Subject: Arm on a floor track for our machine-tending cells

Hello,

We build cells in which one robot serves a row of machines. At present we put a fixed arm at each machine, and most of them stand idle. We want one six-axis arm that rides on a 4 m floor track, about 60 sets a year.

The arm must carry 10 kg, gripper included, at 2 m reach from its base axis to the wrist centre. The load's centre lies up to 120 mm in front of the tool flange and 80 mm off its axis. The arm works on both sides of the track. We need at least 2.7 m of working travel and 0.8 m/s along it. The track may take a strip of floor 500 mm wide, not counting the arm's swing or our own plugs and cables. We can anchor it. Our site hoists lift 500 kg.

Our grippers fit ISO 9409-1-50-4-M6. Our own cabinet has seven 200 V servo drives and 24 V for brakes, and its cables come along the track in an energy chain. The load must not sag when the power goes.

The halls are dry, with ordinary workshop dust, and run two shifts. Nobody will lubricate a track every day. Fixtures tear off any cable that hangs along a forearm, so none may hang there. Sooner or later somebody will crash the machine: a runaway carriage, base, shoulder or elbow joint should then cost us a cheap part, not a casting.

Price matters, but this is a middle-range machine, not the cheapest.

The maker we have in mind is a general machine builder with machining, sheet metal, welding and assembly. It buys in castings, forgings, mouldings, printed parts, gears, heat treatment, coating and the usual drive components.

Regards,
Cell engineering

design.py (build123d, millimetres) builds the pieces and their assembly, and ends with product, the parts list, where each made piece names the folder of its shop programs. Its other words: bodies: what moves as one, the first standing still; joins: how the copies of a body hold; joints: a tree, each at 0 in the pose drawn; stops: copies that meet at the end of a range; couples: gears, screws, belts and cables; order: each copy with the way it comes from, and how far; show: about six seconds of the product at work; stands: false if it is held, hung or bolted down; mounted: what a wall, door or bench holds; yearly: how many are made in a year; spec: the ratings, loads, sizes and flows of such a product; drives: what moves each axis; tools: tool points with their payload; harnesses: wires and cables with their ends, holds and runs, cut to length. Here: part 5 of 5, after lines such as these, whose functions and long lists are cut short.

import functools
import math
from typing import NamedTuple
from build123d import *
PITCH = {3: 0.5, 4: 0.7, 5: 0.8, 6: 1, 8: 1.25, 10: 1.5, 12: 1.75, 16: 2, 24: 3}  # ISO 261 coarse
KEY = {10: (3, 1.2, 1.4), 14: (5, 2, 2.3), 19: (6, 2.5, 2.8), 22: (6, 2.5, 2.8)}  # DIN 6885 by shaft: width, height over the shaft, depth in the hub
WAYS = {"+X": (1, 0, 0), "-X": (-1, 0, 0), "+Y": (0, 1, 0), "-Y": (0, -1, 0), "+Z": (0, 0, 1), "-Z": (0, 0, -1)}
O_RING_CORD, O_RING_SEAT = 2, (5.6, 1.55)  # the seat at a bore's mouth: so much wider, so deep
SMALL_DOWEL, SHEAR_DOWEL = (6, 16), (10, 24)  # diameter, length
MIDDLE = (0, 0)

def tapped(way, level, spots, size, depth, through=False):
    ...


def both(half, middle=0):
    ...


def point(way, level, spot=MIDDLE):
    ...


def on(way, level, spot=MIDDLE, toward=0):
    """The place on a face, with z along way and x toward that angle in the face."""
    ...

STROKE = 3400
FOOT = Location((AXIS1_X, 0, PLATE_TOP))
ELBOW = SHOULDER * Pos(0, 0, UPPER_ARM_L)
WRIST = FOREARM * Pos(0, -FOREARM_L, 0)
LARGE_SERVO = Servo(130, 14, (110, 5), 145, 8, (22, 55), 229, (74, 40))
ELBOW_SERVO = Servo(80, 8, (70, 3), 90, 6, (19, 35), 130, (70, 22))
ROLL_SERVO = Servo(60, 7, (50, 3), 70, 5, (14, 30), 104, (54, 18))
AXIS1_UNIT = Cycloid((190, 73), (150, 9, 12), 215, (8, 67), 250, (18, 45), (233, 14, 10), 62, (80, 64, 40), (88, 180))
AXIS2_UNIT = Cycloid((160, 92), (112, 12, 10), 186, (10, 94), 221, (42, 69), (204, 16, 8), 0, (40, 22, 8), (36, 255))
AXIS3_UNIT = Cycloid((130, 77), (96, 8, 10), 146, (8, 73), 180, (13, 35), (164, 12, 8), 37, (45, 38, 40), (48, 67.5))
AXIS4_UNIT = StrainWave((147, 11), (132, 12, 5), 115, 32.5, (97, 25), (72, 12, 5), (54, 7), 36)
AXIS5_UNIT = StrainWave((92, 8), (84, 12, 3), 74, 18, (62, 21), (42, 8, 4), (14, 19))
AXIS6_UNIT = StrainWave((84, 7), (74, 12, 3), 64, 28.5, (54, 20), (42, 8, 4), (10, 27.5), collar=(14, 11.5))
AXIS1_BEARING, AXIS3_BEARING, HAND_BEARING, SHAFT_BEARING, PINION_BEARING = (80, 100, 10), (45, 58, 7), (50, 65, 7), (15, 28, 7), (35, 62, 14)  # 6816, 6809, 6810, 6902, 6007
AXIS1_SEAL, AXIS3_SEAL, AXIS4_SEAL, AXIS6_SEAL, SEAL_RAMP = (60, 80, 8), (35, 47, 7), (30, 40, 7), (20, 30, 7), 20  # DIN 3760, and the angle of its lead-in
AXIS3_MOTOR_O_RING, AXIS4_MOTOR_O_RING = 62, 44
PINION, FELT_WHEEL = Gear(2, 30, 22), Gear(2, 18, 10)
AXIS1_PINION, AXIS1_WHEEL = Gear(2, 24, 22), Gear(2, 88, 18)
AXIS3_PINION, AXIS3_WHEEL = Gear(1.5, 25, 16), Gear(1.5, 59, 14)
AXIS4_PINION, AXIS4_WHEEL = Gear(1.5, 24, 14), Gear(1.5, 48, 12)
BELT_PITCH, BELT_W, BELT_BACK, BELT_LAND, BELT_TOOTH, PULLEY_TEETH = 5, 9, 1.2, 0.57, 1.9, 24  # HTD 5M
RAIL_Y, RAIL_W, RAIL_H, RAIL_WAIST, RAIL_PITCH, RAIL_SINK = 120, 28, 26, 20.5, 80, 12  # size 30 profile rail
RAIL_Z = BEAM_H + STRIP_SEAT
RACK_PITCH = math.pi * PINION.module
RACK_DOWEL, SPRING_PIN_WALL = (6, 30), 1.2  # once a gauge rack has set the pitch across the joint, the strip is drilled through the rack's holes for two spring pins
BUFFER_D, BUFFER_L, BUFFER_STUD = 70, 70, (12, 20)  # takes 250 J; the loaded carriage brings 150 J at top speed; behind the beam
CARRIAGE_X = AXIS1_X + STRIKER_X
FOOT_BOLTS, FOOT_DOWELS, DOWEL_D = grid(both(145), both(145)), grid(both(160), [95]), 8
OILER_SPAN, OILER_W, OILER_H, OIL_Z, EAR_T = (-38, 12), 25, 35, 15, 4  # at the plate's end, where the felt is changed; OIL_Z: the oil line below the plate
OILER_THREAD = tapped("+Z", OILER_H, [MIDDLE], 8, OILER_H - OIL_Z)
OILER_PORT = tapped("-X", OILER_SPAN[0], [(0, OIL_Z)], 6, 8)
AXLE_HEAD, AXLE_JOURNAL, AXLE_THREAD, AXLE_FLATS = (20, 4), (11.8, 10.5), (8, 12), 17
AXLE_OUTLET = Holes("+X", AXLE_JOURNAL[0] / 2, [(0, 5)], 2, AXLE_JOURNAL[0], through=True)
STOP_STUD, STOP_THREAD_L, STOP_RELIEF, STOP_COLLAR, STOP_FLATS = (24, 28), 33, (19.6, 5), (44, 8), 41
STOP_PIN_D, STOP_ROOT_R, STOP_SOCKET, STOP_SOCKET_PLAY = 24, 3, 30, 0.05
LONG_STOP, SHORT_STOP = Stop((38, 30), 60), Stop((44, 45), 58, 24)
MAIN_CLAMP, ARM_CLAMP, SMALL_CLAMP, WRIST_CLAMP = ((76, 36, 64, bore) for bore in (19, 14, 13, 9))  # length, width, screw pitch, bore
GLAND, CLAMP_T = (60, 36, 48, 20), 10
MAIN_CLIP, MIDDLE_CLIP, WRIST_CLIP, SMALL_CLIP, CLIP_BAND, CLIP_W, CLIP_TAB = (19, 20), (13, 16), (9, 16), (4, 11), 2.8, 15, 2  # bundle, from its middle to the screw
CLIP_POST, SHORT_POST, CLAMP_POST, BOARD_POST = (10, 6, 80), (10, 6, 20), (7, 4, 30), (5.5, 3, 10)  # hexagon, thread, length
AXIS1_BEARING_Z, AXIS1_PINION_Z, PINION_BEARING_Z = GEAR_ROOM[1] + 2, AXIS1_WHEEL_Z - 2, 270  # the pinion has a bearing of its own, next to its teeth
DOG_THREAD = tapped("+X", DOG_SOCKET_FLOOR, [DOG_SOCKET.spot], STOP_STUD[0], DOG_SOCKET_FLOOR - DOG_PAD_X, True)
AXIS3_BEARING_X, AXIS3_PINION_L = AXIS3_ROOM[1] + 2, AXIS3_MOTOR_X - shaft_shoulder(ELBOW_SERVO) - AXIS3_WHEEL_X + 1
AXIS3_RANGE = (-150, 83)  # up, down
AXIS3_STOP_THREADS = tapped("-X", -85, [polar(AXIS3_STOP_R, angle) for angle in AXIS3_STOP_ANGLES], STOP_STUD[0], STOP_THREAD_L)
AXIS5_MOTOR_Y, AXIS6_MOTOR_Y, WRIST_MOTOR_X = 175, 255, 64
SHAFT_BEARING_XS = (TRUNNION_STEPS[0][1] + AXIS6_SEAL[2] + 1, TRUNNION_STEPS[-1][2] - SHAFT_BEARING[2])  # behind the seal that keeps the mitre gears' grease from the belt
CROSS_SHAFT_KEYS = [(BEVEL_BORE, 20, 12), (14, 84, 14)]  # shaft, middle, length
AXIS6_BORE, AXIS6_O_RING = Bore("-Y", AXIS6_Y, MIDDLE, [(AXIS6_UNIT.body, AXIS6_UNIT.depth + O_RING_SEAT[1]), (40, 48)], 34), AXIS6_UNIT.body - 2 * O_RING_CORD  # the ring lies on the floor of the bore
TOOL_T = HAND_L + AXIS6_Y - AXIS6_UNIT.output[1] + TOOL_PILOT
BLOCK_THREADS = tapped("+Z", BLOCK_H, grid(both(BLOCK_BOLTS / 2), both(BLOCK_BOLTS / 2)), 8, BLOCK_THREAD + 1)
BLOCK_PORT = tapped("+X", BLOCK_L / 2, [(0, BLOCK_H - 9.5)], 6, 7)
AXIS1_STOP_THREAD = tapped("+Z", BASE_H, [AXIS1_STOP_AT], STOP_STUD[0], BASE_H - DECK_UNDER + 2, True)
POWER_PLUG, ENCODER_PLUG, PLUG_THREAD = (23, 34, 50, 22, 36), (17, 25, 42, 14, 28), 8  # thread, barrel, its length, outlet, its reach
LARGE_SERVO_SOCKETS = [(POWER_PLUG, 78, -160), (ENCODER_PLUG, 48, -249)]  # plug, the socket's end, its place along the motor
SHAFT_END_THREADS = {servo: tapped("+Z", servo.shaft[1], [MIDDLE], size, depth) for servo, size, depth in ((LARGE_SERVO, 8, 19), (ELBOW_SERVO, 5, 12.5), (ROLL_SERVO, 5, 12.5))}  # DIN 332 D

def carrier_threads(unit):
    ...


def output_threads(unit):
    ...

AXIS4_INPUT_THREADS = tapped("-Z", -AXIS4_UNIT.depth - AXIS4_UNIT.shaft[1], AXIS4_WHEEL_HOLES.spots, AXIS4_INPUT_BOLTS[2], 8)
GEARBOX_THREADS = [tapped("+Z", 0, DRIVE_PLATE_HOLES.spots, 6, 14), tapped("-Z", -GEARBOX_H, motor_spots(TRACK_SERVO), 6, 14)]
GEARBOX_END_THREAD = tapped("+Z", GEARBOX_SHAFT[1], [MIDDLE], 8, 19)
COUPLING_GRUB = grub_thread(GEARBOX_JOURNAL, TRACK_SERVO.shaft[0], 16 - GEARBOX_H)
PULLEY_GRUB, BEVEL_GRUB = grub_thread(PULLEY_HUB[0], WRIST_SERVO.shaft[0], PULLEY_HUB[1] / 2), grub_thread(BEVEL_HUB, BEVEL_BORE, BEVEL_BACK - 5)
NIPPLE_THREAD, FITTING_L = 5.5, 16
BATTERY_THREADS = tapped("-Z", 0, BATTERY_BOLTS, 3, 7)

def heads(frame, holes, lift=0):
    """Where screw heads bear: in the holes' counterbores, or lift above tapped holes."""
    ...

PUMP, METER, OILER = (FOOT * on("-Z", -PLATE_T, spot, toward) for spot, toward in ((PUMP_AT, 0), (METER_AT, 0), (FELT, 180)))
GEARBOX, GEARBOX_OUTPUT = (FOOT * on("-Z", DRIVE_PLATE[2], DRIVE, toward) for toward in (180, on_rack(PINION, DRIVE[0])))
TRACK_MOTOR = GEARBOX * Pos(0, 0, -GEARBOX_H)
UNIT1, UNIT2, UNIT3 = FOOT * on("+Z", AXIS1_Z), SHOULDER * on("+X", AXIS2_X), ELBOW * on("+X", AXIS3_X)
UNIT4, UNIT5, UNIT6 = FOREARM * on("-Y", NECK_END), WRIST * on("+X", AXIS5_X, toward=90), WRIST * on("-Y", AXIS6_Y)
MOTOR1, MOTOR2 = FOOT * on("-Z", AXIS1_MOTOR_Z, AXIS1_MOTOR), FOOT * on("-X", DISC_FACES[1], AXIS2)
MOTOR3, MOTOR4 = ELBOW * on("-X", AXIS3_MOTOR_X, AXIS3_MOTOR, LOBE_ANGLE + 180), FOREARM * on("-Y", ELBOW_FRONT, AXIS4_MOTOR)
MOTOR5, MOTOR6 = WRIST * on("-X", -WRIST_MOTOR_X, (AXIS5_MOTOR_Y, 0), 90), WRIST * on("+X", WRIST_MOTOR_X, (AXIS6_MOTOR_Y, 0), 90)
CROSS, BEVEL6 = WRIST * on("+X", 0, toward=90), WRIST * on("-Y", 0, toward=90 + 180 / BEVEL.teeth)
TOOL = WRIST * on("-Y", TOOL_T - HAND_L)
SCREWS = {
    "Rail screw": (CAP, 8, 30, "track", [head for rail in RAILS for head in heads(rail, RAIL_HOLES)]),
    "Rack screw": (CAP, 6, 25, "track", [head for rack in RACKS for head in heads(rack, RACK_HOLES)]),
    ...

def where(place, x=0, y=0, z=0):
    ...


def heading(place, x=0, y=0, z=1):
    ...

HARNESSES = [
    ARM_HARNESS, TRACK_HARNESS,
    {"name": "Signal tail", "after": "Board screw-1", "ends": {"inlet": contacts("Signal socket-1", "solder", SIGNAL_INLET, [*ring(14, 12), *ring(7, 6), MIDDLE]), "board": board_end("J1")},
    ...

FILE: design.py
# ================================================================ product
ORANGE, OLIVE, BRIGHT, BLACK = "#c8935a paint", "#8d9440 paint", "zinc steel", "blackened steel"
S235, C45, GEAR_STEEL, TEMPERED, A356, SHEET = "mild steel S235", "steel C45", "case-hardening steel 16MnCr5", "alloy steel 42CrMo4", "aluminium A356", "steel DC01"
# The foundry delivers the A356 castings heat treated to T6
MADE = {
    "Beam": ("structural steel S355", OLIVE), "Rail strip": (S235, "#9db39c paint"), "Rack strip": (S235, "#9db39c paint"), "Switch flag": (S235, OLIVE),
    "Middle tray": ("galvanised steel DX51D", "#f4f4f0 paint"), "End tray": ("galvanised steel DX51D", "#f4f4f0 paint"),
    "Rack": (C45, "ground steel"), "Stop block": (S235, OLIVE), "Carriage plate": (S235, "#f2f2f4 paint"), "Striker": (S235, BLACK), "Oiler block": ("aluminium 6061-T6", "aluminium"),
    "Felt axle": ("brass C360", "brass"), "Felt wheel": ("felt", "felt"), "Drive plate": (S235, BLACK), "Draw block": (S235, BLACK), "Track pinion": (GEAR_STEEL, "steel"), "End washer": (C45, BLACK),
    "Small end washer": (C45, BLACK), "Base": ("cast iron", ORANGE), "Zero block": ("aluminium 6061-T6", ORANGE), "Connector panel": (S235, ORANGE), "Battery hatch": (SHEET, ORANGE), "Encoder board": ("FR4", "green plastic"),
    "Axis 1 liner": (C45, "steel"), "Turret": ("ductile iron", ORANGE), "Cable bracket": (S235, ORANGE), "Axis 1 pinion": (TEMPERED, "steel"),
    "Upper arm": ("ductile iron", ORANGE), "Hub cap half": ("aluminium 5052-H32", ORANGE), "Head cap": ("aluminium 6061-T6", ORANGE), "Axis 3 liner": (C45, "steel"),
    "Elbow housing": (A356, ORANGE), "Axis 3 pinion": (TEMPERED, "steel"), "Motor cover": (A356, ORANGE), "Rear cover": (A356, ORANGE), "Axis 4 case": (A356, ORANGE),
    "Zero pointer": ("aluminium 6061-T6", "dark grey paint"), "Axis 4 pinion": (TEMPERED, "steel"), "Axis 4 wheel": (TEMPERED, "steel"),
    "Forearm adapter": ("aluminium 7075-T6", ORANGE), "Axis 4 liner": (C45, "steel"), "Root flange": ("structural steel S355", ORANGE), "Forearm tube": ("structural steel S355", ORANGE),
    "End flange": (S235, ORANGE), "Wrist housing": (A356, ORANGE), "Wrist lid": ("aluminium 5052-H32", ORANGE), "Side cover": (A356, ORANGE), "Motor plate": (S235, BLACK),
    "Tilting body": (A356, ORANGE), "Trunnion": (C45, "steel"), "Cross shaft": (TEMPERED, "steel"), "Tool flange": (C45, ORANGE),
    "Long stop pin": (TEMPERED, BLACK), "Short stop pin": (TEMPERED, ORANGE), "Axis 1 hood": ("aluminium 6061-T6", ORANGE), "Harness bracket": (S235, ORANGE),
}


def female(*patterns):
    inward = lambda holes: -1 if holes.way[0] == "+" else 1
    return [{"male": False, "d": h.d, "pitch": PITCH[h.d], "from": point(h.way, h.level + inward(h) * h.sink[1], spot), "to": point(h.way, h.level + inward(h) * h.depth, spot)} for h in patterns for spot in h.spots]


def stud(size, length, start=0):
    return [{"male": True, "d": size, "pitch": PITCH[size], "from": [0, 0, -start], "to": [0, 0, -start - length]}]


def bought(name, grams, finish="steel", threads=None, material="steel", **more):
    return {"bought": name, "grams": grams, "finish": finish, "material": material, **({"threads": threads} if threads else {}), **more}


def unit(name, parts):
    return {piece: bought(name, *rest) for piece, rest in parts.items()}


def post(size, grams):
    return bought(f"hexagon standoff M{size[1]} x {size[2]}, male and female", grams, BRIGHT, stud(size[1], 1.5 * size[1]) + female(tapped("+Z", size[2], [MIDDLE], size[1], 2 * size[1])))


def bearing(name, number, size, grams):
    return unit("deep groove ball bearing {}, {} x {} x {}".format(number, *size), {f"{name} inner ring": (0.4 * grams,), f"{name} outer ring": (0.6 * grams,)})


def wave_unit(axis, name, size, grams, input_threads=None):
    return unit(name, {f"Axis {axis} reducer": (grams[0], ORANGE), f"Axis {axis} output": (grams[1], ORANGE, female(output_threads(size))), f"Axis {axis} wave generator": (grams[2], "steel", input_threads)})


def plug_thread(plug):
    return [{"male": False, "d": plug[0], "pitch": 1, "from": [0, 0, 0], "to": [0, 0, PLUG_THREAD + 1]}]


MADE_MORE = {"Beam": {"inside": "#dfe38a paint"}, "Felt axle": {"threads": stud(*AXLE_THREAD)}, "Oiler block": {"threads": female(OILER_THREAD)},
             **{f"{length} stop pin": {"threads": stud(*STOP_STUD, stop.spigot)} for length, stop in (("Long", LONG_STOP), ("Short", SHORT_STOP))},
             **{name: {"threads": female(holes)} for name, holes in (("Base", AXIS1_STOP_THREAD), ("Upper arm", DOG_THREAD), ("Elbow housing", AXIS3_STOP_THREADS))}}
SERVO = "AC servo motor, {} frame, {}, 200 V, with 24 V brake, absolute encoder and shaft seal"
SOCKET_THREADS = [{"male": True, "d": plug[0], "pitch": 1, "from": [end - PLUG_THREAD, 0, z], "to": [end, 0, z]} for plug, end, z in LARGE_SERVO_SOCKETS]
BOUGHT = {
    **unit("profile rail 30, 4000 long, with two standard carriages, 38.7 kN", {"Rail": (17900, "ground steel"), "Guide block": (880, "ground steel", female(BLOCK_THREADS, BLOCK_PORT))}),
    **unit("planetary gearbox, 80 frame, two stages, 20 to 1, 120 N m", {"Track gearbox": (2600, "#34343c paint", female(*GEARBOX_THREADS)), "Track gearbox input": (200, "steel", female(COUPLING_GRUB)), "Track gearbox output": (500, "steel", female(GEARBOX_END_THREAD))}),
    **unit(SERVO.format(80, "750 W, 2.39 N m, 4.2 A, 6000 rpm at most, holding 3.2 N m"), {"Track motor": (2300, "#101014 paint"), "Track rotor": (700,)}),
    **unit(SERVO.format(130, "3 kW, 9.55 N m, 14 A, 4500 rpm at most"), {"Large motor": (8200, ORANGE, SOCKET_THREADS), "Large rotor": (3000, "steel", female(SHAFT_END_THREADS[LARGE_SERVO]))}),
    **unit(SERVO.format(80, "1 kW, 3.18 N m, 5.7 A, 5000 rpm at most"), {"Axis 3 motor": (2700, "black paint"), "Axis 3 rotor": (850, "steel", female(SHAFT_END_THREADS[ELBOW_SERVO]))}),
    **unit(SERVO.format(60, "400 W, 1.27 N m, 2.6 A, 6000 rpm at most"), {"Axis 4 motor": (1200, "black paint"), "Axis 4 rotor": (380, "steel", female(SHAFT_END_THREADS[ROLL_SERVO]))}),
    **unit(SERVO.format(60, "200 W, 0.64 N m, 1.5 A, 6000 rpm at most"), {"Wrist motor": (950, "black paint"), "Wrist rotor": (280,)}),
    **unit("hollow cycloidal reducer 100C, 36.75 to 1, 980 N m, with main bearings for 2450 N m and centre gear",
           {"Axis 1 reducer": (7500,), "Axis 1 carrier": (12000, "steel", female(carrier_threads(AXIS1_UNIT))), "Axis 1 centre gear": (3400,)}),
    **unit("cycloidal reducer 125N, 145 to 1, 1225 N m, with main bearings for 3430 N m and input gear",
           {"Axis 2 reducer": (5400, ORANGE), "Axis 2 carrier": (8500, ORANGE, female(carrier_threads(AXIS2_UNIT))), "Axis 2 input gear": (550,)}),
    **unit("hollow cycloidal reducer, size 170, 69 to 1, 420 N m, with main bearings and centre gear",
           {"Axis 3 reducer": (4300, ORANGE), "Axis 3 carrier": (6400, ORANGE, female(carrier_threads(AXIS3_UNIT))), "Axis 3 centre gear": (900,)}),
    **wave_unit(4, "strain wave reducer, unit 32 with hollow shaft and spigoted output, 50 to 1, 76 N m", AXIS4_UNIT, (2950, 950, 400), female(AXIS4_INPUT_THREADS)),
    **wave_unit(5, "strain wave reducer, flat unit 20 with input shaft, 80 to 1, 34 N m", AXIS5_UNIT, (820, 330, 50)),
    **wave_unit(6, "strain wave reducer, unit 17 with input shaft, 50 to 1, 16 N m", AXIS6_UNIT, (660, 240, 40)),
    # The two bearings of axis 1 stand above its grease, so they are sealed and greased for life; the lip seals over them are packed with grease as they are fitted.
    **bearing("Axis 1", "6816-2RS", AXIS1_BEARING, 150), **bearing("Axis 3", 6809, AXIS3_BEARING, 40), **bearing("Axis 5", "6810-2RS", HAND_BEARING, 52), **bearing("Pinion", "6007-2RS", PINION_BEARING, 150),
    **bearing("Shaft", "6902-2RS", SHAFT_BEARING, 16),
    **{f"{name} dowel": {"bought": "ISO2338 {}x{}".format(*size)} for name, size in (("Foot", (DOWEL_D, 24)), ("Case", SMALL_DOWEL), ("Forearm", SMALL_DOWEL), ("Stop", SHEAR_DOWEL))},
    "Hub dowel": bought("hardened and ground dowel pin ISO 8734 {} m6 x {}".format(*SHEAR_DOWEL), 15),
    "Rack dowel": bought("slotted spring pin ISO 8752 {} x {}".format(*RACK_DOWEL), 4, BLACK),
    "Drive plate washer": {"bought": "ISO7089 M6"}, "Switch washer": {"bought": "ISO7089 M3"}, "Clip nut": {"bought": "ISO7040 M6"},
    **{f"Axis {axis} seal": bought("rotary shaft seal {} x {} x {}, type A, nbr".format(*size), grams, "black rubber", material="rubber NBR") for axis, size, grams in ((1, AXIS1_SEAL, 39), (3, AXIS3_SEAL, 12), (4, AXIS4_SEAL, 9))},
    "Axis 6 seal": bought("rotary shaft seal {} x {} x {}, type A, fkm".format(*AXIS6_SEAL), 6, "black rubber", material="rubber FKM"),
    **{f"{name} O-ring": {"bought": f"ORING {d}x{O_RING_CORD}"} for name, d in (("Axis 1", AXIS1_UNIT.spigot), ("Axis 2", AXIS2_UNIT.spigot), ("Axis 3", AXIS3_UNIT.spigot), ("Axis 4", AXIS4_UNIT.body), ("Axis 6", AXIS6_O_RING),
                                                                              ("Large motor", LARGE_SERVO.pilot[0]), ("Axis 3 motor", AXIS3_MOTOR_O_RING), ("Axis 4 motor", AXIS4_MOTOR_O_RING))},
    **{name: bought(f"timing pulley HTD 5M, 24 teeth, 9 mm belt, {sides}, bore 14, keyway", grams, "aluminium", female(PULLEY_GRUB), "aluminium 6061") for name, sides, grams in (("Pulley", "two flanges", 40), ("Plain pulley", "no flanges", 35))},
    **{f"Axis {axis} belt": bought(f"timing belt HTD 5M, 9 wide, endless, {2 * span + PULLEY_TEETH * BELT_PITCH} long", grams, "black rubber", material="rubber") for axis, span, grams in ((5, AXIS5_MOTOR_Y, 14), (6, AXIS6_MOTOR_Y, 19))},
    "Mitre gear": bought("mitre bevel gear, module 1.5, 20 teeth, hardened, bore 10, keyway", 42, BLACK, female(BEVEL_GRUB)),
    **{name: bought(f"parallel key DIN 6885 A {KEY[shaft][0]} x {KEY[shaft][0]} x {length}", grams) for (name, grams), (shaft, _, length) in zip((("Mitre key", 1), ("Pulley key", 3)), CROSS_SHAFT_KEYS)},
    "Shim ring": bought("shim ring DIN 988 15 x 21 x 1.5", 2),
    "Earth lock washer": bought("serrated lock washer DIN 6798 A 5.3", 0.3, BRIGHT),
    "Buffer": bought(f"cellular polyurethane crane buffer {BUFFER_D} x {BUFFER_L} with M{BUFFER_STUD[0]} stud, 250 J", 230, "black rubber", stud(*BUFFER_STUD), "polyurethane rubber"),
    **{name: bought("polyurethane rubber bush {} x {} x {}, 90 Shore A".format(STOP_PIN_D, *stop.bush), grams, "black rubber", material="polyurethane rubber")
       for name, stop, grams in (("Stop bush", LONG_STOP, 25), ("Shoulder stop bush", SHORT_STOP, 58))},
    "Limit switch": bought("two-wire inductive limit switch 24 V, 4 mm range, normally closed, with slotted holes and lead", 40, "black plastic", material="PBT"),
    "Oil pump": bought("oil metering pump 24 V 5 W with 0.2 l reservoir and filler nipple", 550, "grey plastic", material="PA6"),
    "Oil distributor": bought("adjustable oil distributor with push-in fittings", 210, "brass", material="brass"),
    "Oil fitting": bought("push-in fitting M6 for 4 mm tube", 7, "brass", stud(6, NIPPLE_THREAD), "brass"),
    "Grease nipple": bought("grease nipple M6, DIN 71412 A, straight", 3, BRIGHT, stud(6, NIPPLE_THREAD)),
    "Cable bush": bought("flanged rubber cable bush 30 x 24 x 20", 8, "black rubber", material="rubber NBR"),
    "Long post": post(CLIP_POST, 52), "Short post": post(SHORT_POST, 16), "Clamp post": post(CLAMP_POST, 10), "Board post": post(BOARD_POST, 2),
    **{f"{name} clip": bought(f"rubber-lined P-clip with long legs, {size[0]} mm, M6", grams, BRIGHT) for name, size, grams in (("Main", MAIN_CLIP, 15), ("Middle", MIDDLE_CLIP, 12), ("Wrist", WRIST_CLIP, 10), ("Small", SMALL_CLIP, 8))},
    **{name: bought(f"split flange cable clamp with rubber insert, {size[3]} mm", grams, "black plastic", material="PA6-GF30")
       for name, size, grams in (("Main cable clamp", MAIN_CLAMP, 26), ("Cable clamp", ARM_CLAMP, 27), ("Small cable clamp", SMALL_CLAMP, 27), ("Wrist cable clamp", WRIST_CLAMP, 28))},
    "Axis 1 gland": bought(f"split flange cable gland with rubber insert and face gasket, {GLAND[3]} mm, IP65", 20, "black plastic", material="PA6-GF30"),
    "Power socket": bought("heavy-duty bulkhead connector 16 B, 40 poles, 16 A 500 V, with an earth bar on its leading earth contact", 260, "grey paint", material="aluminium"),
    "Track socket": bought("M17 flange connector, 5 poles and leading earth, 14 A 630 V", 45, "nickel", material="zinc"),
    "Signal socket": bought("M23 flange connector, 19 poles, 7 A 125 V", 60, "nickel", material="zinc"),
    "Power plug": bought("M23 angled power plug, 6 poles, 28 A 630 V", 130, ORANGE, plug_thread(POWER_PLUG), "zinc"),
    "Encoder plug": bought("M17 angled signal plug, 8 poles", 60, ORANGE, plug_thread(ENCODER_PLUG), "zinc"),
    "Battery": bought("encoder battery box 3.6 V, two primary AA cells, fused, with socket", 55, "black plastic", female(BATTERY_THREADS), "ABS"),
    **{name: {"bought": f"{standard} M{size}x{length}"} for name, (standard, size, length, *_) in SCREWS.items()},
}


def copies(*names):
    """"Pin" is Pin-1; ("Pin", 2, 4) is Pin-2 to Pin-4."""
    spans = [(name, 1) if isinstance(name, str) else name for name in names]
    return [f"{name}-{k}" for name, *span in spans for k in range(span[0], span[-1] + 1)]


BODIES = {
    "track": copies("Beam"),
    "carriage": copies("Carriage plate", ("Guide block", 1, 4), "Striker", ("Stop dowel", 5), "Limit switch", ("Switch washer", 1, 2), "Oil pump", "Oil distributor", "Oiler block", "Oil fitting", "Felt axle", "Drive plate", "Draw block", "Track gearbox",
                       "Track motor", ("Cable bush", 1, 2), ("Foot dowel", 1, 2), "Base", "Zero block", "Long stop pin", "Stop bush", "Connector panel", "Power socket", "Track socket", "Signal socket", ("Board post", 1, 4),
                       "Earth lock washer", ("Earth lock washer", 4, 6), "Encoder board", "Battery hatch", "Battery", "Short post", "Main cable clamp", "Small cable clamp", "Middle clip", ("Small clip", 1, 2), "Axis 1 carrier", "Axis 1 liner",
                       "Harness bracket", "Main clip", "Clip nut", ("Drive plate washer", 1, 4), "Grease nipple", ("Grease nipple", 5, 8)),
    "pinion": copies("Track pinion", "Track gearbox output", "End washer"),
    "track rotor": copies("Track rotor", "Track gearbox input"),
    "felt wheel": copies("Felt wheel"),
    "turret": copies("Turret", "Axis 1 reducer", "Axis 1 outer ring", "Pinion outer ring", "Axis 1 seal", "Axis 1 O-ring", "Axis 1 hood", "Axis 1 gland", "Cable bracket", "Cable clamp", ("Large motor", 1, 2), ("Large motor O-ring", 1, 2),
                     ("Power plug", 1, 2), ("Encoder plug", 1, 2), ("Grease nipple", 2), "Axis 2 reducer", "Axis 2 O-ring", ("Earth lock washer", 2), ("Long post", 1, 2)),
    "input 1": copies("Axis 1 centre gear", "Axis 1 inner ring"),
    "rotor 1": copies("Large rotor", "Axis 1 pinion", "Pinion inner ring", ("End washer", 2)),
    "rotor 2": copies(("Large rotor", 2), "Axis 2 input gear"),
    "upper arm": copies("Upper arm", "Axis 2 carrier", ("Hub dowel", 1, 2), ("Hub cap half", 1, 2), "Head cap", ("Cable clamp", 2), ("Small cable clamp", 2), "Short stop pin", "Shoulder stop bush", ("Earth lock washer", 3), "Axis 3 carrier", "Axis 3 liner"),
    "elbow": copies("Elbow housing", "Axis 3 reducer", "Axis 3 outer ring", "Axis 3 seal", "Axis 3 O-ring", "Axis 3 motor", "Axis 3 motor O-ring", ("Long stop pin", 2, 3), ("Stop bush", 2, 3), ("Grease nipple", 3, 4),
                    ("Clamp post", 1, 2), ("Small cable clamp", 3), "Motor cover", "Rear cover", ("Case dowel", 1, 2),
                    "Axis 4 case", "Wrist cable clamp", "Zero pointer", "Axis 4 motor", "Axis 4 motor O-ring", "Axis 4 reducer", "Axis 4 seal", "Axis 4 O-ring"),
    "input 3": copies("Axis 3 centre gear", "Axis 3 inner ring"),
    "rotor 3": copies("Axis 3 rotor", "Axis 3 pinion", "Small end washer"),
    "input 4": copies("Axis 4 wave generator", "Axis 4 wheel"),
    "rotor 4": copies("Axis 4 rotor", "Axis 4 pinion", ("Small end washer", 2)),
    # The two belts run round their pulleys, but are listed with the link that they lie in
    "forearm": copies("Forearm tube", "Axis 4 output", "Forearm adapter", "Axis 4 liner", "Root flange", "End flange", ("Forearm dowel", 1, 2), "Wrist housing", "Wrist clip", "Wrist lid", ("Side cover", 1, 2), ("Motor plate", 1, 2),
                      ("Wrist motor", 1, 2), "Axis 5 belt", "Axis 6 belt", "Axis 5 reducer", "Trunnion", "Axis 6 seal", "Axis 5 inner ring", ("Shaft outer ring", 1, 2)),
    "rotor 5": copies("Wrist rotor", "Pulley"),
    "input 5": copies("Axis 5 wave generator", "Plain pulley"),
    "rotor 6": copies(("Wrist rotor", 2), ("Pulley", 2)),
    "cross shaft": copies("Cross shaft", ("Plain pulley", 2), ("Shaft inner ring", 1, 2), "Shim ring", "Mitre key", "Pulley key", "Mitre gear"),
    "hand": copies("Tilting body", "Axis 5 output", "Axis 5 outer ring", "Axis 6 reducer", "Axis 6 O-ring"),
    "input 6": copies("Axis 6 wave generator", ("Mitre gear", 2)),
    "flange": copies("Tool flange", "Axis 6 output"),
}
for screw, (*_, owners, places) in SCREWS.items():
    for number, owner in enumerate([owners] * len(places) if isinstance(owners, str) else owners, 1):
        BODIES[owner].append(f"{screw}-{number}")


def hinge(name, parent, body, place, way, span=None):
    return {"name": name, "type": "hinge", "on": parent, "moves": body, "at": where(place), "axis": WAYS[way], **({"range": span} if span else {})}


def put(way, travel, *names):
    return {"put": [name for item in names for name in ([item] if item[0] == "@" else copies(item))], "from": WAYS[way], "travel": travel}


def first(*names):
    return {"put": copies(*names)}


def fasten(name, *span):
    _, size, length, _, places = SCREWS[name]
    span = span or (1, len(places))
    return {"put": copies((name, *span)), "from": heading(places[span[0] - 1]), "travel": length + size + 20}


def aside(name, way, travel, *steps):
    """A group that is built on the bench, and then put in."""
    return [{"group": name, "steps": list(steps)}, put(way, travel, "@" + name)]


def wave_parts(axis):
    return f"Axis {axis} reducer", f"Axis {axis} output", f"Axis {axis} wave generator"


def wrist_drive(k, way):
    """The belt is looped round the motor's pulley on the bench, slides onto the plain pulley as the motor goes in, and is tensioned in the plate's slots."""
    return [*aside(f"wrist drive {k}", way, 150, first(("Wrist motor", k), ("Wrist rotor", k)), put(way, 40, ("Motor plate", k)), fasten("Wrist motor screw", 4 * k - 3, 4 * k),
                   put(way, 30, ("Pulley", k)), fasten("Pulley set screw", 2 * k - 1), {"put": copies(f"Axis {4 + k} belt"), "in_place": "wound"}),
            fasten("Motor plate screw", 4 * k - 3, 4 * k)]


ORDER = [
    first("Beam"), *[put("+Z", 40, ("Rack strip", k)) for k in (1, 2)], *[put("+Z", 40, ("Rail strip", k)) for k in range(1, 5)], put("+Y", 20, ("Switch flag", 1, 2)),
    *[put("+Z", 40, (tray, k)) for tray in ("Middle tray", "End tray") for k in (1, 2)], *[put("+Z", 40, ("Rack", k)) for k in range(1, 5)], fasten("Rack screw"), put("+Z", 40, ("Rack dowel", 1, 8)),
    put("+Z", 60, "Rail", ("Guide block", 1, 2)), put("+Z", 60, ("Rail", 2), ("Guide block", 3, 4)), put("+Z", 60, ("Rail screw", 1, 25), ("Rail screw", 51, 75)),
    {**put("+Z", 60, ("Rail screw", 26, 50), ("Rail screw", 76, 100)), "aside": {block: [-800, 0, 0] for block in copies(("Guide block", 1, 4))}},
    *[{"put": copies(("Grease nipple", k), ("Grease nipple", k + 2)), "path": [[out, 0, 0], [0, 0, 30]]} for k, out in ((5, -15), (6, 15))],
    *aside("carriage", "+Z", 160, first("Carriage plate"), put("-Z", 30, ("Stop dowel", 5)), put("-Z", 30, "Striker"), fasten("Striker screw"), put("+X", 30, "Limit switch"), put("+X", 30, ("Switch washer", 1, 2)), fasten("Switch screw"),
           put("-Z", 30, "Oil pump", "Oil distributor"), fasten("Pump screw"),
           *aside("oiler", "-Z", 60, first("Oiler block"), put("+X", 20, "Oil fitting")), fasten("Oiler screw"), put("-Z", 30, "Felt wheel"), put("-Z", 40, "Felt axle"),
           put("-Z", 30, "Short post"), put("-Z", 30, "Middle clip", ("Small clip", 1, 2)), fasten("Clip screw", 1, 3), put("-Z", 20, ("Earth lock washer", 6)), fasten("Earth screw", 6),
           put("+Z", 30, ("Cable bush", 1, 2), ("Foot dowel", 1, 2))),
    fasten("Block screw"),
    *aside("track drive", "+Z", 120, first("Track gearbox", "Track gearbox input", "Track gearbox output"), put("-Z", 80, "Drive plate"), fasten("Gearbox screw"),
           put("-Z", 40, "Track pinion"), put("-Z", 30, "End washer"), fasten("Pinion screw", 1)),
    put("+Z", 30, "Draw block"), fasten("Draw block screw"), fasten("Draw screw"), put("+Z", 100, ("Drive plate washer", 1, 4)), fasten("Drive plate screw"),
    put("+Z", 60, "Track motor", "Track rotor"), fasten("Track motor screw"), fasten("Coupling set screw"),
    *[step for k, way in ((1, "-X"), (2, "+X")) for step in aside(f"stop {k}", "+Y", 40, first(("Stop block", k)), put("-Y", 30, ("Stop dowel", 2 * k - 1, 2 * k)), put(way, 30, ("Buffer", k)))], fasten("Stop screw"),
    *aside("pedestal", "+Z", 260, first("Turret"), fasten("Blanking screw", 1, 4), put("-Z", 160, "Axis 1 hood"), put("-Z", 140, "Axis 1 seal"),
           # Bearing and liner are pressed on the bench, with the loose centre gear and the bare carrier on the anvil; the outer ring slides into its H7 seat.
           *aside("centre gear 1", "-Z", 140, first("Axis 1 centre gear"), put("+Z", 30, "Axis 1 inner ring", "Axis 1 outer ring")), put("-Z", 60, "Axis 1 O-ring"),
           *aside("reducer 1", "-Z", 150, first("Axis 1 reducer", "Axis 1 carrier"), put("-Z", 150, "Axis 1 liner")), fasten("Axis 1 case screw"),
           *aside("base", "-Z", 60, first("Base"), fasten("Deck plug")), fasten("Deck screw")),
    fasten("Foot screw"), put("+Z", 100, "Zero block", "Long stop pin"), fasten("Zero block screw"), put("+Z", 40, "Stop bush"),
    put("-X", 30, "Grease nipple"), fasten("Grease plug", 1), put("+X", 30, ("Grease nipple", 2)), put("+X", 190, ("Long post", 1, 2)),
    *aside("bracket", "-X", 160, first("Cable bracket"), put("-X", 30, "Cable clamp"), fasten("Bracket clamp screw")), fasten("Bracket screw"),
    put("+Z", 30, "Large motor O-ring"),
    *aside("motor 1", "+Z", 320, first("Large motor", "Large rotor"), *aside("pinion 1", "-Z", 60, first("Axis 1 pinion"), put("+Z", 60, "Pinion inner ring", "Pinion outer ring")),
           put("-Z", 40, ("End washer", 2)), fasten("Pinion screw", 2)), fasten("Axis 1 motor screw"),
    put("-X", 40, "Axis 2 O-ring"), *aside("reducer 2", "-X", 80, first("Axis 2 reducer", "Axis 2 carrier"), put("-X", 30, ("Hub dowel", 1, 2))), fasten("Axis 2 case screw"),
    put("+X", 30, ("Large motor O-ring", 2)),
    *aside("motor 2", "+X", 140, first(("Large motor", 2), ("Large rotor", 2)), put("-X", 60, "Axis 2 input gear"), fasten("Input gear screw")), fasten("Axis 2 motor screw"),
    put("+X", 20, "Power plug", "Encoder plug"), put("+Y", 20, ("Power plug", 2), ("Encoder plug", 2)),
    *aside("upper arm", "-X", 80, first("Upper arm"), put("+X", 40, "Short stop pin"), put("+X", 40, "Shoulder stop bush")), fasten("Hub screw"),
    *aside("elbow", "+X", 80, first("Elbow housing"), put("-X", 110, "Axis 3 seal"),
           *aside("centre gear 3", "-X", 110, first("Axis 3 centre gear"), put("+X", 30, "Axis 3 inner ring", "Axis 3 outer ring")), put("-X", 30, "Axis 3 O-ring"),
           *aside("reducer 3", "-X", 120, first("Axis 3 reducer", "Axis 3 carrier"), put("-X", 140, "Axis 3 liner")), fasten("Axis 3 case screw"),
           put("-X", 70, ("Long stop pin", 2, 3)), put("-X", 40, ("Stop bush", 2, 3)), put("+Y", 30, ("Grease nipple", 3)), put("+X", 80, ("Clamp post", 1, 2)), put("+X", 80, "Axis 3 motor O-ring"),
           *aside("motor 3", "+X", 150, first("Axis 3 motor", "Axis 3 rotor"), put("-X", 50, "Axis 3 pinion"), put("-X", 20, "Small end washer"), fasten("Small pinion screw", 1)), fasten("Axis 3 motor screw"),
           put("-Y", 20, ("Case dowel", 1, 2))),
    fasten("Head screw"), fasten("Grease plug", 2, 3),
    *aside("axis 4", "-Y", 150, first("Axis 4 case"), put("-Y", 110, "Axis 4 seal"), put("-Y", 30, "Axis 4 O-ring"),
           *aside("reducer 4", "-Y", 90, first(*wave_parts(4)), put("+Y", 20, "Axis 4 wheel"), fasten("Wheel screw")), fasten("Axis 4 case screw"), put("+Y", 20, "Axis 4 motor O-ring"),
           *aside("motor 4", "+Y", 70, first("Axis 4 motor", "Axis 4 rotor"), put("-Y", 40, "Axis 4 pinion"), put("-Y", 20, ("Small end washer", 2)), fasten("Small pinion screw", 2)), fasten("Axis 4 motor screw"),
           put("+Y", 30, "Wrist cable clamp"), fasten("Case clamp screw"), put("-X", 30, ("Grease nipple", 4)), fasten("Grease plug", 4), fasten("Blanking screw", 5),
           *aside("adapter", "-Y", 150, first("Forearm adapter"), put("+Y", 30, "Axis 4 liner"), put("-Y", 20, "Forearm dowel")), fasten("Adapter screw"), put("-X", 30, "Zero pointer"), fasten("Pointer screw")),
    fasten("Gear case screw"),
    *aside("forearm", "-Y", 40, first("Forearm tube"), put("+Y", 50, "Root flange"), put("-Y", 30, "End flange")),
    *[{"put": copies(("Root screw", *span)), "path": [[0, -45, 0], [0, 0, rise]]} for span, rise in (((1, 6), 150), ((7, 12), -150))],
    *aside("wrist", "-Y", 40, first("Wrist housing"), put("+Y", 20, ("Forearm dowel", 2)),
           *aside("hand", "-Y", 130, first("Tilting body"), put("+X", 20, "Axis 5 inner ring", "Axis 5 outer ring"), fasten("Grease plug", 5, 6)),
           *aside("reducer 5", "-X", 70, first(*wave_parts(5)), put("-X", 30, "Plain pulley"), fasten("Pulley set screw", 2)), fasten("Axis 5 case screw"), fasten("Tilting body screw"),
           *aside("trunnion", "+X", 90, first("Trunnion"), *aside("cross shaft", "-X", 80, first("Cross shaft"), put("+X", 70, "Shaft inner ring", "Shaft outer ring")),
                  put("+X", 40, ("Shaft inner ring", 2), ("Shaft outer ring", 2)), put("-X", 40, "Axis 6 seal"),
                  put("+X", 30, "Shim ring"), put("+Z", 50, "Mitre key", "Pulley key"), put("+X", 30, ("Plain pulley", 2)), fasten("Pulley set screw", 4), put("-X", 30, "Mitre gear"), fasten("Mitre set screw", 1)),
           fasten("Trunnion screw"), put("-Y", 50, "Axis 6 O-ring"),
           *aside("reducer 6", "-Y", 80, first(*wave_parts(6)), put("+Y", 30, ("Mitre gear", 2)), fasten("Mitre set screw", 2)), fasten("Axis 6 case screw"),
           put("-Y", 20, "Tool flange"), fasten("Tool flange screw"), *wrist_drive(1, "-X"), *wrist_drive(2, "+X")),
    fasten("Wrist screw"),
    # The harness is laid here; each earth screw, P-clip and split clamp is tightened only once its lug or cable is in it
    put("-X", 100, ("Earth lock washer", 2, 3)), fasten("Earth screw", 2, 3), put("+X", 200, ("Earth lock washer", 4, 5)), {**fasten("Earth screw", 4, 5), "travel": 200},
    {"group": "hanger", "steps": [first("Harness bracket"), put("-Y", 30, "Main clip"), fasten("Bracket clip screw"), {"put": copies("Clip nut"), "path": [[0, 20, 0], [0, 0, -40]]}]},
    {"put": ["@hanger"], "path": [[0, 2, 0], [0, 0, 36], [0, 260, 0]]},
    *[{"put": copies(piece), "path": [[0, 0, 60], [-50, 0, 0], [0, 200, 0]]} for piece in ("Axis 1 gland", ("Gland screw", 1, 2))],
    put("+Y", 150, "Main cable clamp", "Small cable clamp"), fasten("Web clamp screw"), {"put": copies("Wrist clip"), "path": [[0, -10, 10], [0, 0, 80]]}, fasten("Clip screw", 4),
    put("-X", 30, ("Hub cap half", 1, 2)), fasten("Hub cap screw"), put("-X", 30, ("Cable clamp", 2)), fasten("Clamp screw", 1, 2),
    put("-X", 60, ("Small cable clamp", 2)), fasten("Clamp screw", 3, 4), {"put": copies(("Small cable clamp", 3)), "path": [[40, 0, 0], [0, 130, -60]]}, fasten("Clamp screw", 5, 6),
    *aside("panel", "+Y", 45, first("Connector panel"), put("+Y", 30, "Power socket", "Track socket", "Signal socket"), fasten("Power socket screw"), fasten("Round socket screw"),
           put("-Y", 20, "Earth lock washer"), fasten("Earth screw", 1), put("-Y", 20, ("Board post", 1, 4)), put("-Y", 20, "Encoder board"), fasten("Board screw")),
    fasten("Panel screw"),
    *aside("hatch", "+X", 45, first("Battery hatch"), put("-X", 20, "Battery"), fasten("Battery screw")), fasten("Hatch screw"),
    # The reducers are greased; their carriers and every cover are bedded on liquid gasket
    put("-X", 50, "Head cap"), fasten("Head cap screw"), put("+X", 110, "Motor cover"), fasten("Motor cover screw"), put("+Y", 50, "Rear cover"), fasten("Rear cover screw"),
    put("-X", 30, "Side cover"), fasten("Side cover screw", 1, 9), put("+X", 30, ("Side cover", 2)), fasten("Side cover screw", 10, 18), put("+Z", 30, "Wrist lid"), fasten("Lid screw"),
]
PRESSED = [("Axis 1 liner", "Axis 1 carrier"), ("Axis 3 liner", "Axis 3 carrier"), ("Axis 1 hood", "Turret"), ("Axis 1 seal", "Turret"), ("Axis 3 seal", "Elbow housing"), ("Axis 4 seal", "Axis 4 case"),
           ("Axis 1 inner ring", "Axis 1 centre gear"), ("Axis 3 inner ring", "Axis 3 centre gear"),
           ("Axis 5 outer ring", "Tilting body"), ("Axis 5 inner ring", "Trunnion"), ("Pinion inner ring", "Axis 1 pinion"), ("Axis 6 seal", "Trunnion"),
           ("Forearm dowel", "Forearm adapter"), (("Forearm dowel", 2), "Wrist housing"), (("Stop dowel", 5), "Carriage plate"), *[(("Hub dowel", k), "Axis 2 carrier") for k in (1, 2)],
           *[((f"{name} dowel", k), (holder, (k + 1) // 2)) for name, holder, count in (("Rack", "Rack", 8), ("Stop", "Stop block", 4)) for k in range(1, count + 1)],
           *[pair for k in (1, 2) for pair in ((("Shaft inner ring", k), "Cross shaft"), (("Foot dowel", k), "Carriage plate"), (("Case dowel", k), "Elbow housing"), (("Cable bush", k), "Carriage plate"))]]


def geared(follower, driver, ratio, *between, **more):
    return {"follows": follower, "drive": driver, "ratio": ratio, "between": copies(*between), **more}


def drive(joint, motor, rotor, rated, peak, speed, **more):
    return {"joint": joint, "by": copies(motor, rotor), "rated": rated, "peak": peak, "speed": speed, "brake": True, **more}


product = {
    "name": "Six-axis robot arm on a linear track",
    "yearly": 60,
    "pieces": {**{name: {"folder": name.lower().replace(" ", "_"), "material": material, "finish": finish, **MADE_MORE.get(name, {})} for name, (material, finish) in MADE.items()}, **BOUGHT},
    "bodies": BODIES,

    "joins": [*[[strip, "Beam-1", "weld"] for strip in copies(("Rail strip", 1, 4), ("Rack strip", 1, 2), ("Switch flag", 1, 2))],  # MIG stitch welds along both edges, dressed to a 3 mm leg beside the trays; straightened and stress relieved before any seat is cut
              *[[flange, "Forearm tube-1", "weld"] for flange in copies("Root flange", "End flange")],  # TIG fillets all round
              *[[tray, "Beam-1", "glue"] for tray in copies(("Middle tray", 1, 2), ("End tray", 1, 2))],  # bedded and butted in oil-proof sealant, which also fills the gap to the rack strip
              ["Axis 4 liner-1", "Forearm adapter-1", "glue"],  # retaining compound, against a shoulder
              *[[f"Stop bush-{k}", f"Long stop pin-{k}", "glue"] for k in (1, 2, 3)], ["Shoulder stop bush-1", "Short stop pin-1", "glue"],
              *[[*copies(*pair), "press"] for pair in PRESSED]],
    "joints": [
        # From buffer to buffer. The controller keeps between the flags of the limit switch.
        {"name": "track", "type": "slide", "on": "track", "moves": "carriage", "at": [CARRIAGE_X, RAIL_Y, RAIL_Z + RAIL_H / 2], "axis": [1, 0, 0], "range": both(STROKE / 2, -CARRIAGE_X)},
        # The controller's ranges; the stop pins of axes 1 to 3 stand just beyond them.
        hinge("axis 1", "carriage", "turret", UNIT1 * Pos(0, 0, 30), "+Z", [-170, 170]),
        hinge("axis 2", "turret", "upper arm", UNIT2 * Pos(0, 0, 50), "+X", [-85, 120]),
        hinge("axis 3", "upper arm", "elbow", UNIT3 * Pos(0, 0, 25), "+X", AXIS3_RANGE),
        hinge("axis 4", "elbow", "forearm", UNIT4 * Pos(0, 0, 12), "-Y", [-180, 180]),
        hinge("axis 5", "forearm", "hand", WRIST, "+X", [-135, 135]),
        hinge("axis 6", "hand", "flange", UNIT6 * Pos(0, 0, 10), "-Y", [-360, 360]),
        *[hinge(body, parent, body, place, way) for body, parent, place, way in (
            ("pinion", "carriage", GEARBOX, "+Z"), ("track rotor", "carriage", TRACK_MOTOR, "+Z"), ("felt wheel", "carriage", OILER * Pos(0, 0, OILER_H + 5), "+Z"),
            ("input 1", "turret", FOOT * on("+Z", AXIS1_BEARING_Z), "+Z"), ("rotor 1", "turret", MOTOR1, "+Z"), ("rotor 2", "turret", MOTOR2, "+X"),
            ("input 3", "elbow", ELBOW * on("+X", AXIS3_BEARING_X), "+X"), ("rotor 3", "elbow", MOTOR3, "+X"), ("input 4", "elbow", UNIT4, "-Y"), ("rotor 4", "elbow", MOTOR4, "-Y"),
            ("input 5", "forearm", UNIT5, "+X"), ("rotor 5", "forearm", MOTOR5, "+X"),
            # The cross shaft runs in the trunnion, on the forearm; its turn is counted from the hand, whose mitre gear it drives
            ("input 6", "hand", UNIT6, "-Y"), ("cross shaft", "hand", CROSS * Pos(0, 0, SHAFT_BEARING_XS[0]), "+X"), ("rotor 6", "forearm", MOTOR6, "+X"))],
    ],
    "stops": [{"joint": "track", "at": end, "between": ["Striker-1", buffer]} for end, buffer in zip(both(STROKE / 2, -CARRIAGE_X), ("Buffer-2", "Buffer-1"))],
    "couples": [
        # Pinion and felt wheel run along all four racks; the one named is where they stand
        geared("pinion", "track", 360 / (PINION.teeth * RACK_PITCH), "Track pinion", ("Rack", 3)),
        geared("felt wheel", "track", 360 / (FELT_WHEEL.teeth * RACK_PITCH), "Felt wheel", ("Rack", 3)),
        geared("track rotor", "pinion", 20, "Track gearbox input", "Track gearbox output", unit=True),
        geared("input 1", "axis 1", -36.75, "Axis 1 centre gear", "Axis 1 carrier", unit=True),
        geared("rotor 1", "input 1", -AXIS1_WHEEL.teeth / AXIS1_PINION.teeth, "Axis 1 pinion", "Axis 1 centre gear"),
        geared("rotor 2", "axis 2", 145, "Axis 2 input gear", "Axis 2 carrier", unit=True),
        geared("input 3", "axis 3", 69, "Axis 3 centre gear", "Axis 3 carrier", unit=True),
        geared("rotor 3", "input 3", -AXIS3_WHEEL.teeth / AXIS3_PINION.teeth, "Axis 3 pinion", "Axis 3 centre gear"),
        geared("input 4", "axis 4", -50, "Axis 4 wave generator", "Axis 4 output", unit=True),
        geared("rotor 4", "input 4", -AXIS4_WHEEL.teeth / AXIS4_PINION.teeth, "Axis 4 pinion", "Axis 4 wheel"),
        geared("input 5", "axis 5", -80, "Axis 5 wave generator", "Axis 5 output", unit=True),
        {"follows": "rotor 5", "drive": "input 5", "between": ["Pulley-1", "Plain pulley-1"], "belt": "Axis 5 belt-1"},
        geared("input 6", "axis 6", -50, "Axis 6 wave generator", "Axis 6 output", unit=True),
        geared("cross shaft", "input 6", -1, "Mitre gear", ("Mitre gear", 2)),
        {"follows": "rotor 6", "drive": "cross shaft", "between": ["Pulley-2", "Plain pulley-2"], "belt": "Axis 6 belt-1"},
    ],
    # Rated: the motor's torque x ratio x efficiency (cycloidal 0.8, strain wave 0.7, planetary 0.95), or the reducer's rating if that is less.
    # Speeds are top speeds; the controller sets ramps by pose and load, to keep within the motors' heat and the main bearings' moments.
    "drives": [drive("track", "Track motor", "Track rotor", 1500, 3000, 940),
               drive("axis 1", "Large motor", "Large rotor", 980, 2450, 200),
               drive("axis 2", ("Large motor", 2), ("Large rotor", 2), 1100, 3000, 185),
               drive("axis 3", "Axis 3 motor", "Axis 3 rotor", 410, 1050, 180),
               drive("axis 4", "Axis 4 motor", "Axis 4 rotor", 76, 216, 360),
               drive("axis 5", "Wrist motor", "Wrist rotor", 34, 74, 356),
               drive("axis 6", ("Wrist motor", 2), ("Wrist rotor", 2), 16, 34, 600, **{"with": "axis 5"})],
    "tools": [{"on": "Tool flange-1", "at": where(TOOL, z=TOOL_T), "payload_kg": 10}],
    # The controller stands in a cabinet of its own; its three cables come by the cell's energy chain, and end at the connector panel.
    # Power socket: six 200 V three-phase servo drives (14, 14, 5.7, 2.6, 1.5 and 1.5 A, three times that for seconds) and six 24 V brake outputs (0.8 and 0.4 A), by harness Arm.
    # Track socket: the seventh drive (4.2 A) and its 24 V brake output, by harness Track.
    # Signal socket, by the signal tail to the encoder board: 5 V 0.9 A for seven absolute encoders (fuse 1.5 A), their RS-485 pairs to the drives,
    # and 24 V for limit switch and oil pump, which returns through the switch's input and the pump's sinking 0.2 A output, not through the encoders' GND.
    # Battery: 3.6 V, under 1 mA, keeps the encoders' turn counts while the cabinet is off.
    # The stop buttons on cabinet and pendant cut the drives and the brake outputs; all seven brakes close by spring.
    # The encoder cables' screens reach the panel through the board's plated holes and posts; the track motor's screen lands with its earth core.
    # Panel, base, turret, upper arm and the arm's motors are wired to the power socket's earth bar, the carriage plate to the base; the beam is earthed on site.
    "harnesses": HARNESSES,
    "order": ORDER,
    "show": [{"move": {"track": -1500, "axis 1": -25, "axis 2": 15, "axis 3": 5, "axis 5": 70}, "seconds": 2},
             {"move": {"axis 2": 45, "axis 3": 10, "axis 5": 35, "axis 6": 90}, "seconds": 1},
             {"move": {"axis 2": -10, "axis 3": -15, "axis 5": 60}, "seconds": 1},
             {"move": {"track": 900, "axis 1": 150, "axis 4": 90, "axis 6": -180}, "seconds": 3},
             {"move": {"axis 2": 40, "axis 3": 0, "axis 4": 0, "axis 5": 50}, "seconds": 1},
             {"move": {"track": 0, "axis 1": 0, "axis 2": 0, "axis 5": 0, "axis 6": 0}, "seconds": 2}],
    "stands": False,
    "mounted": ["Beam-1"],  # anchored to the floor, or it would tip; it works behind the cell's fence
    "spec": {"grams": 620000,
             "mates": [["Tool flange-1", "PCD 50"]], "volts": 200,
             "flows": [{"of": "oil", "bar": 1, "bore": 2, "in": where(heads(OILER, OILER_PORT)[0], z=FITTING_L - 2), "out": where(OILER, AXLE_JOURNAL[0] / 2 - 2, 0, OILER_H + AXLE_OUTLET.spots[0][1])}]},
}
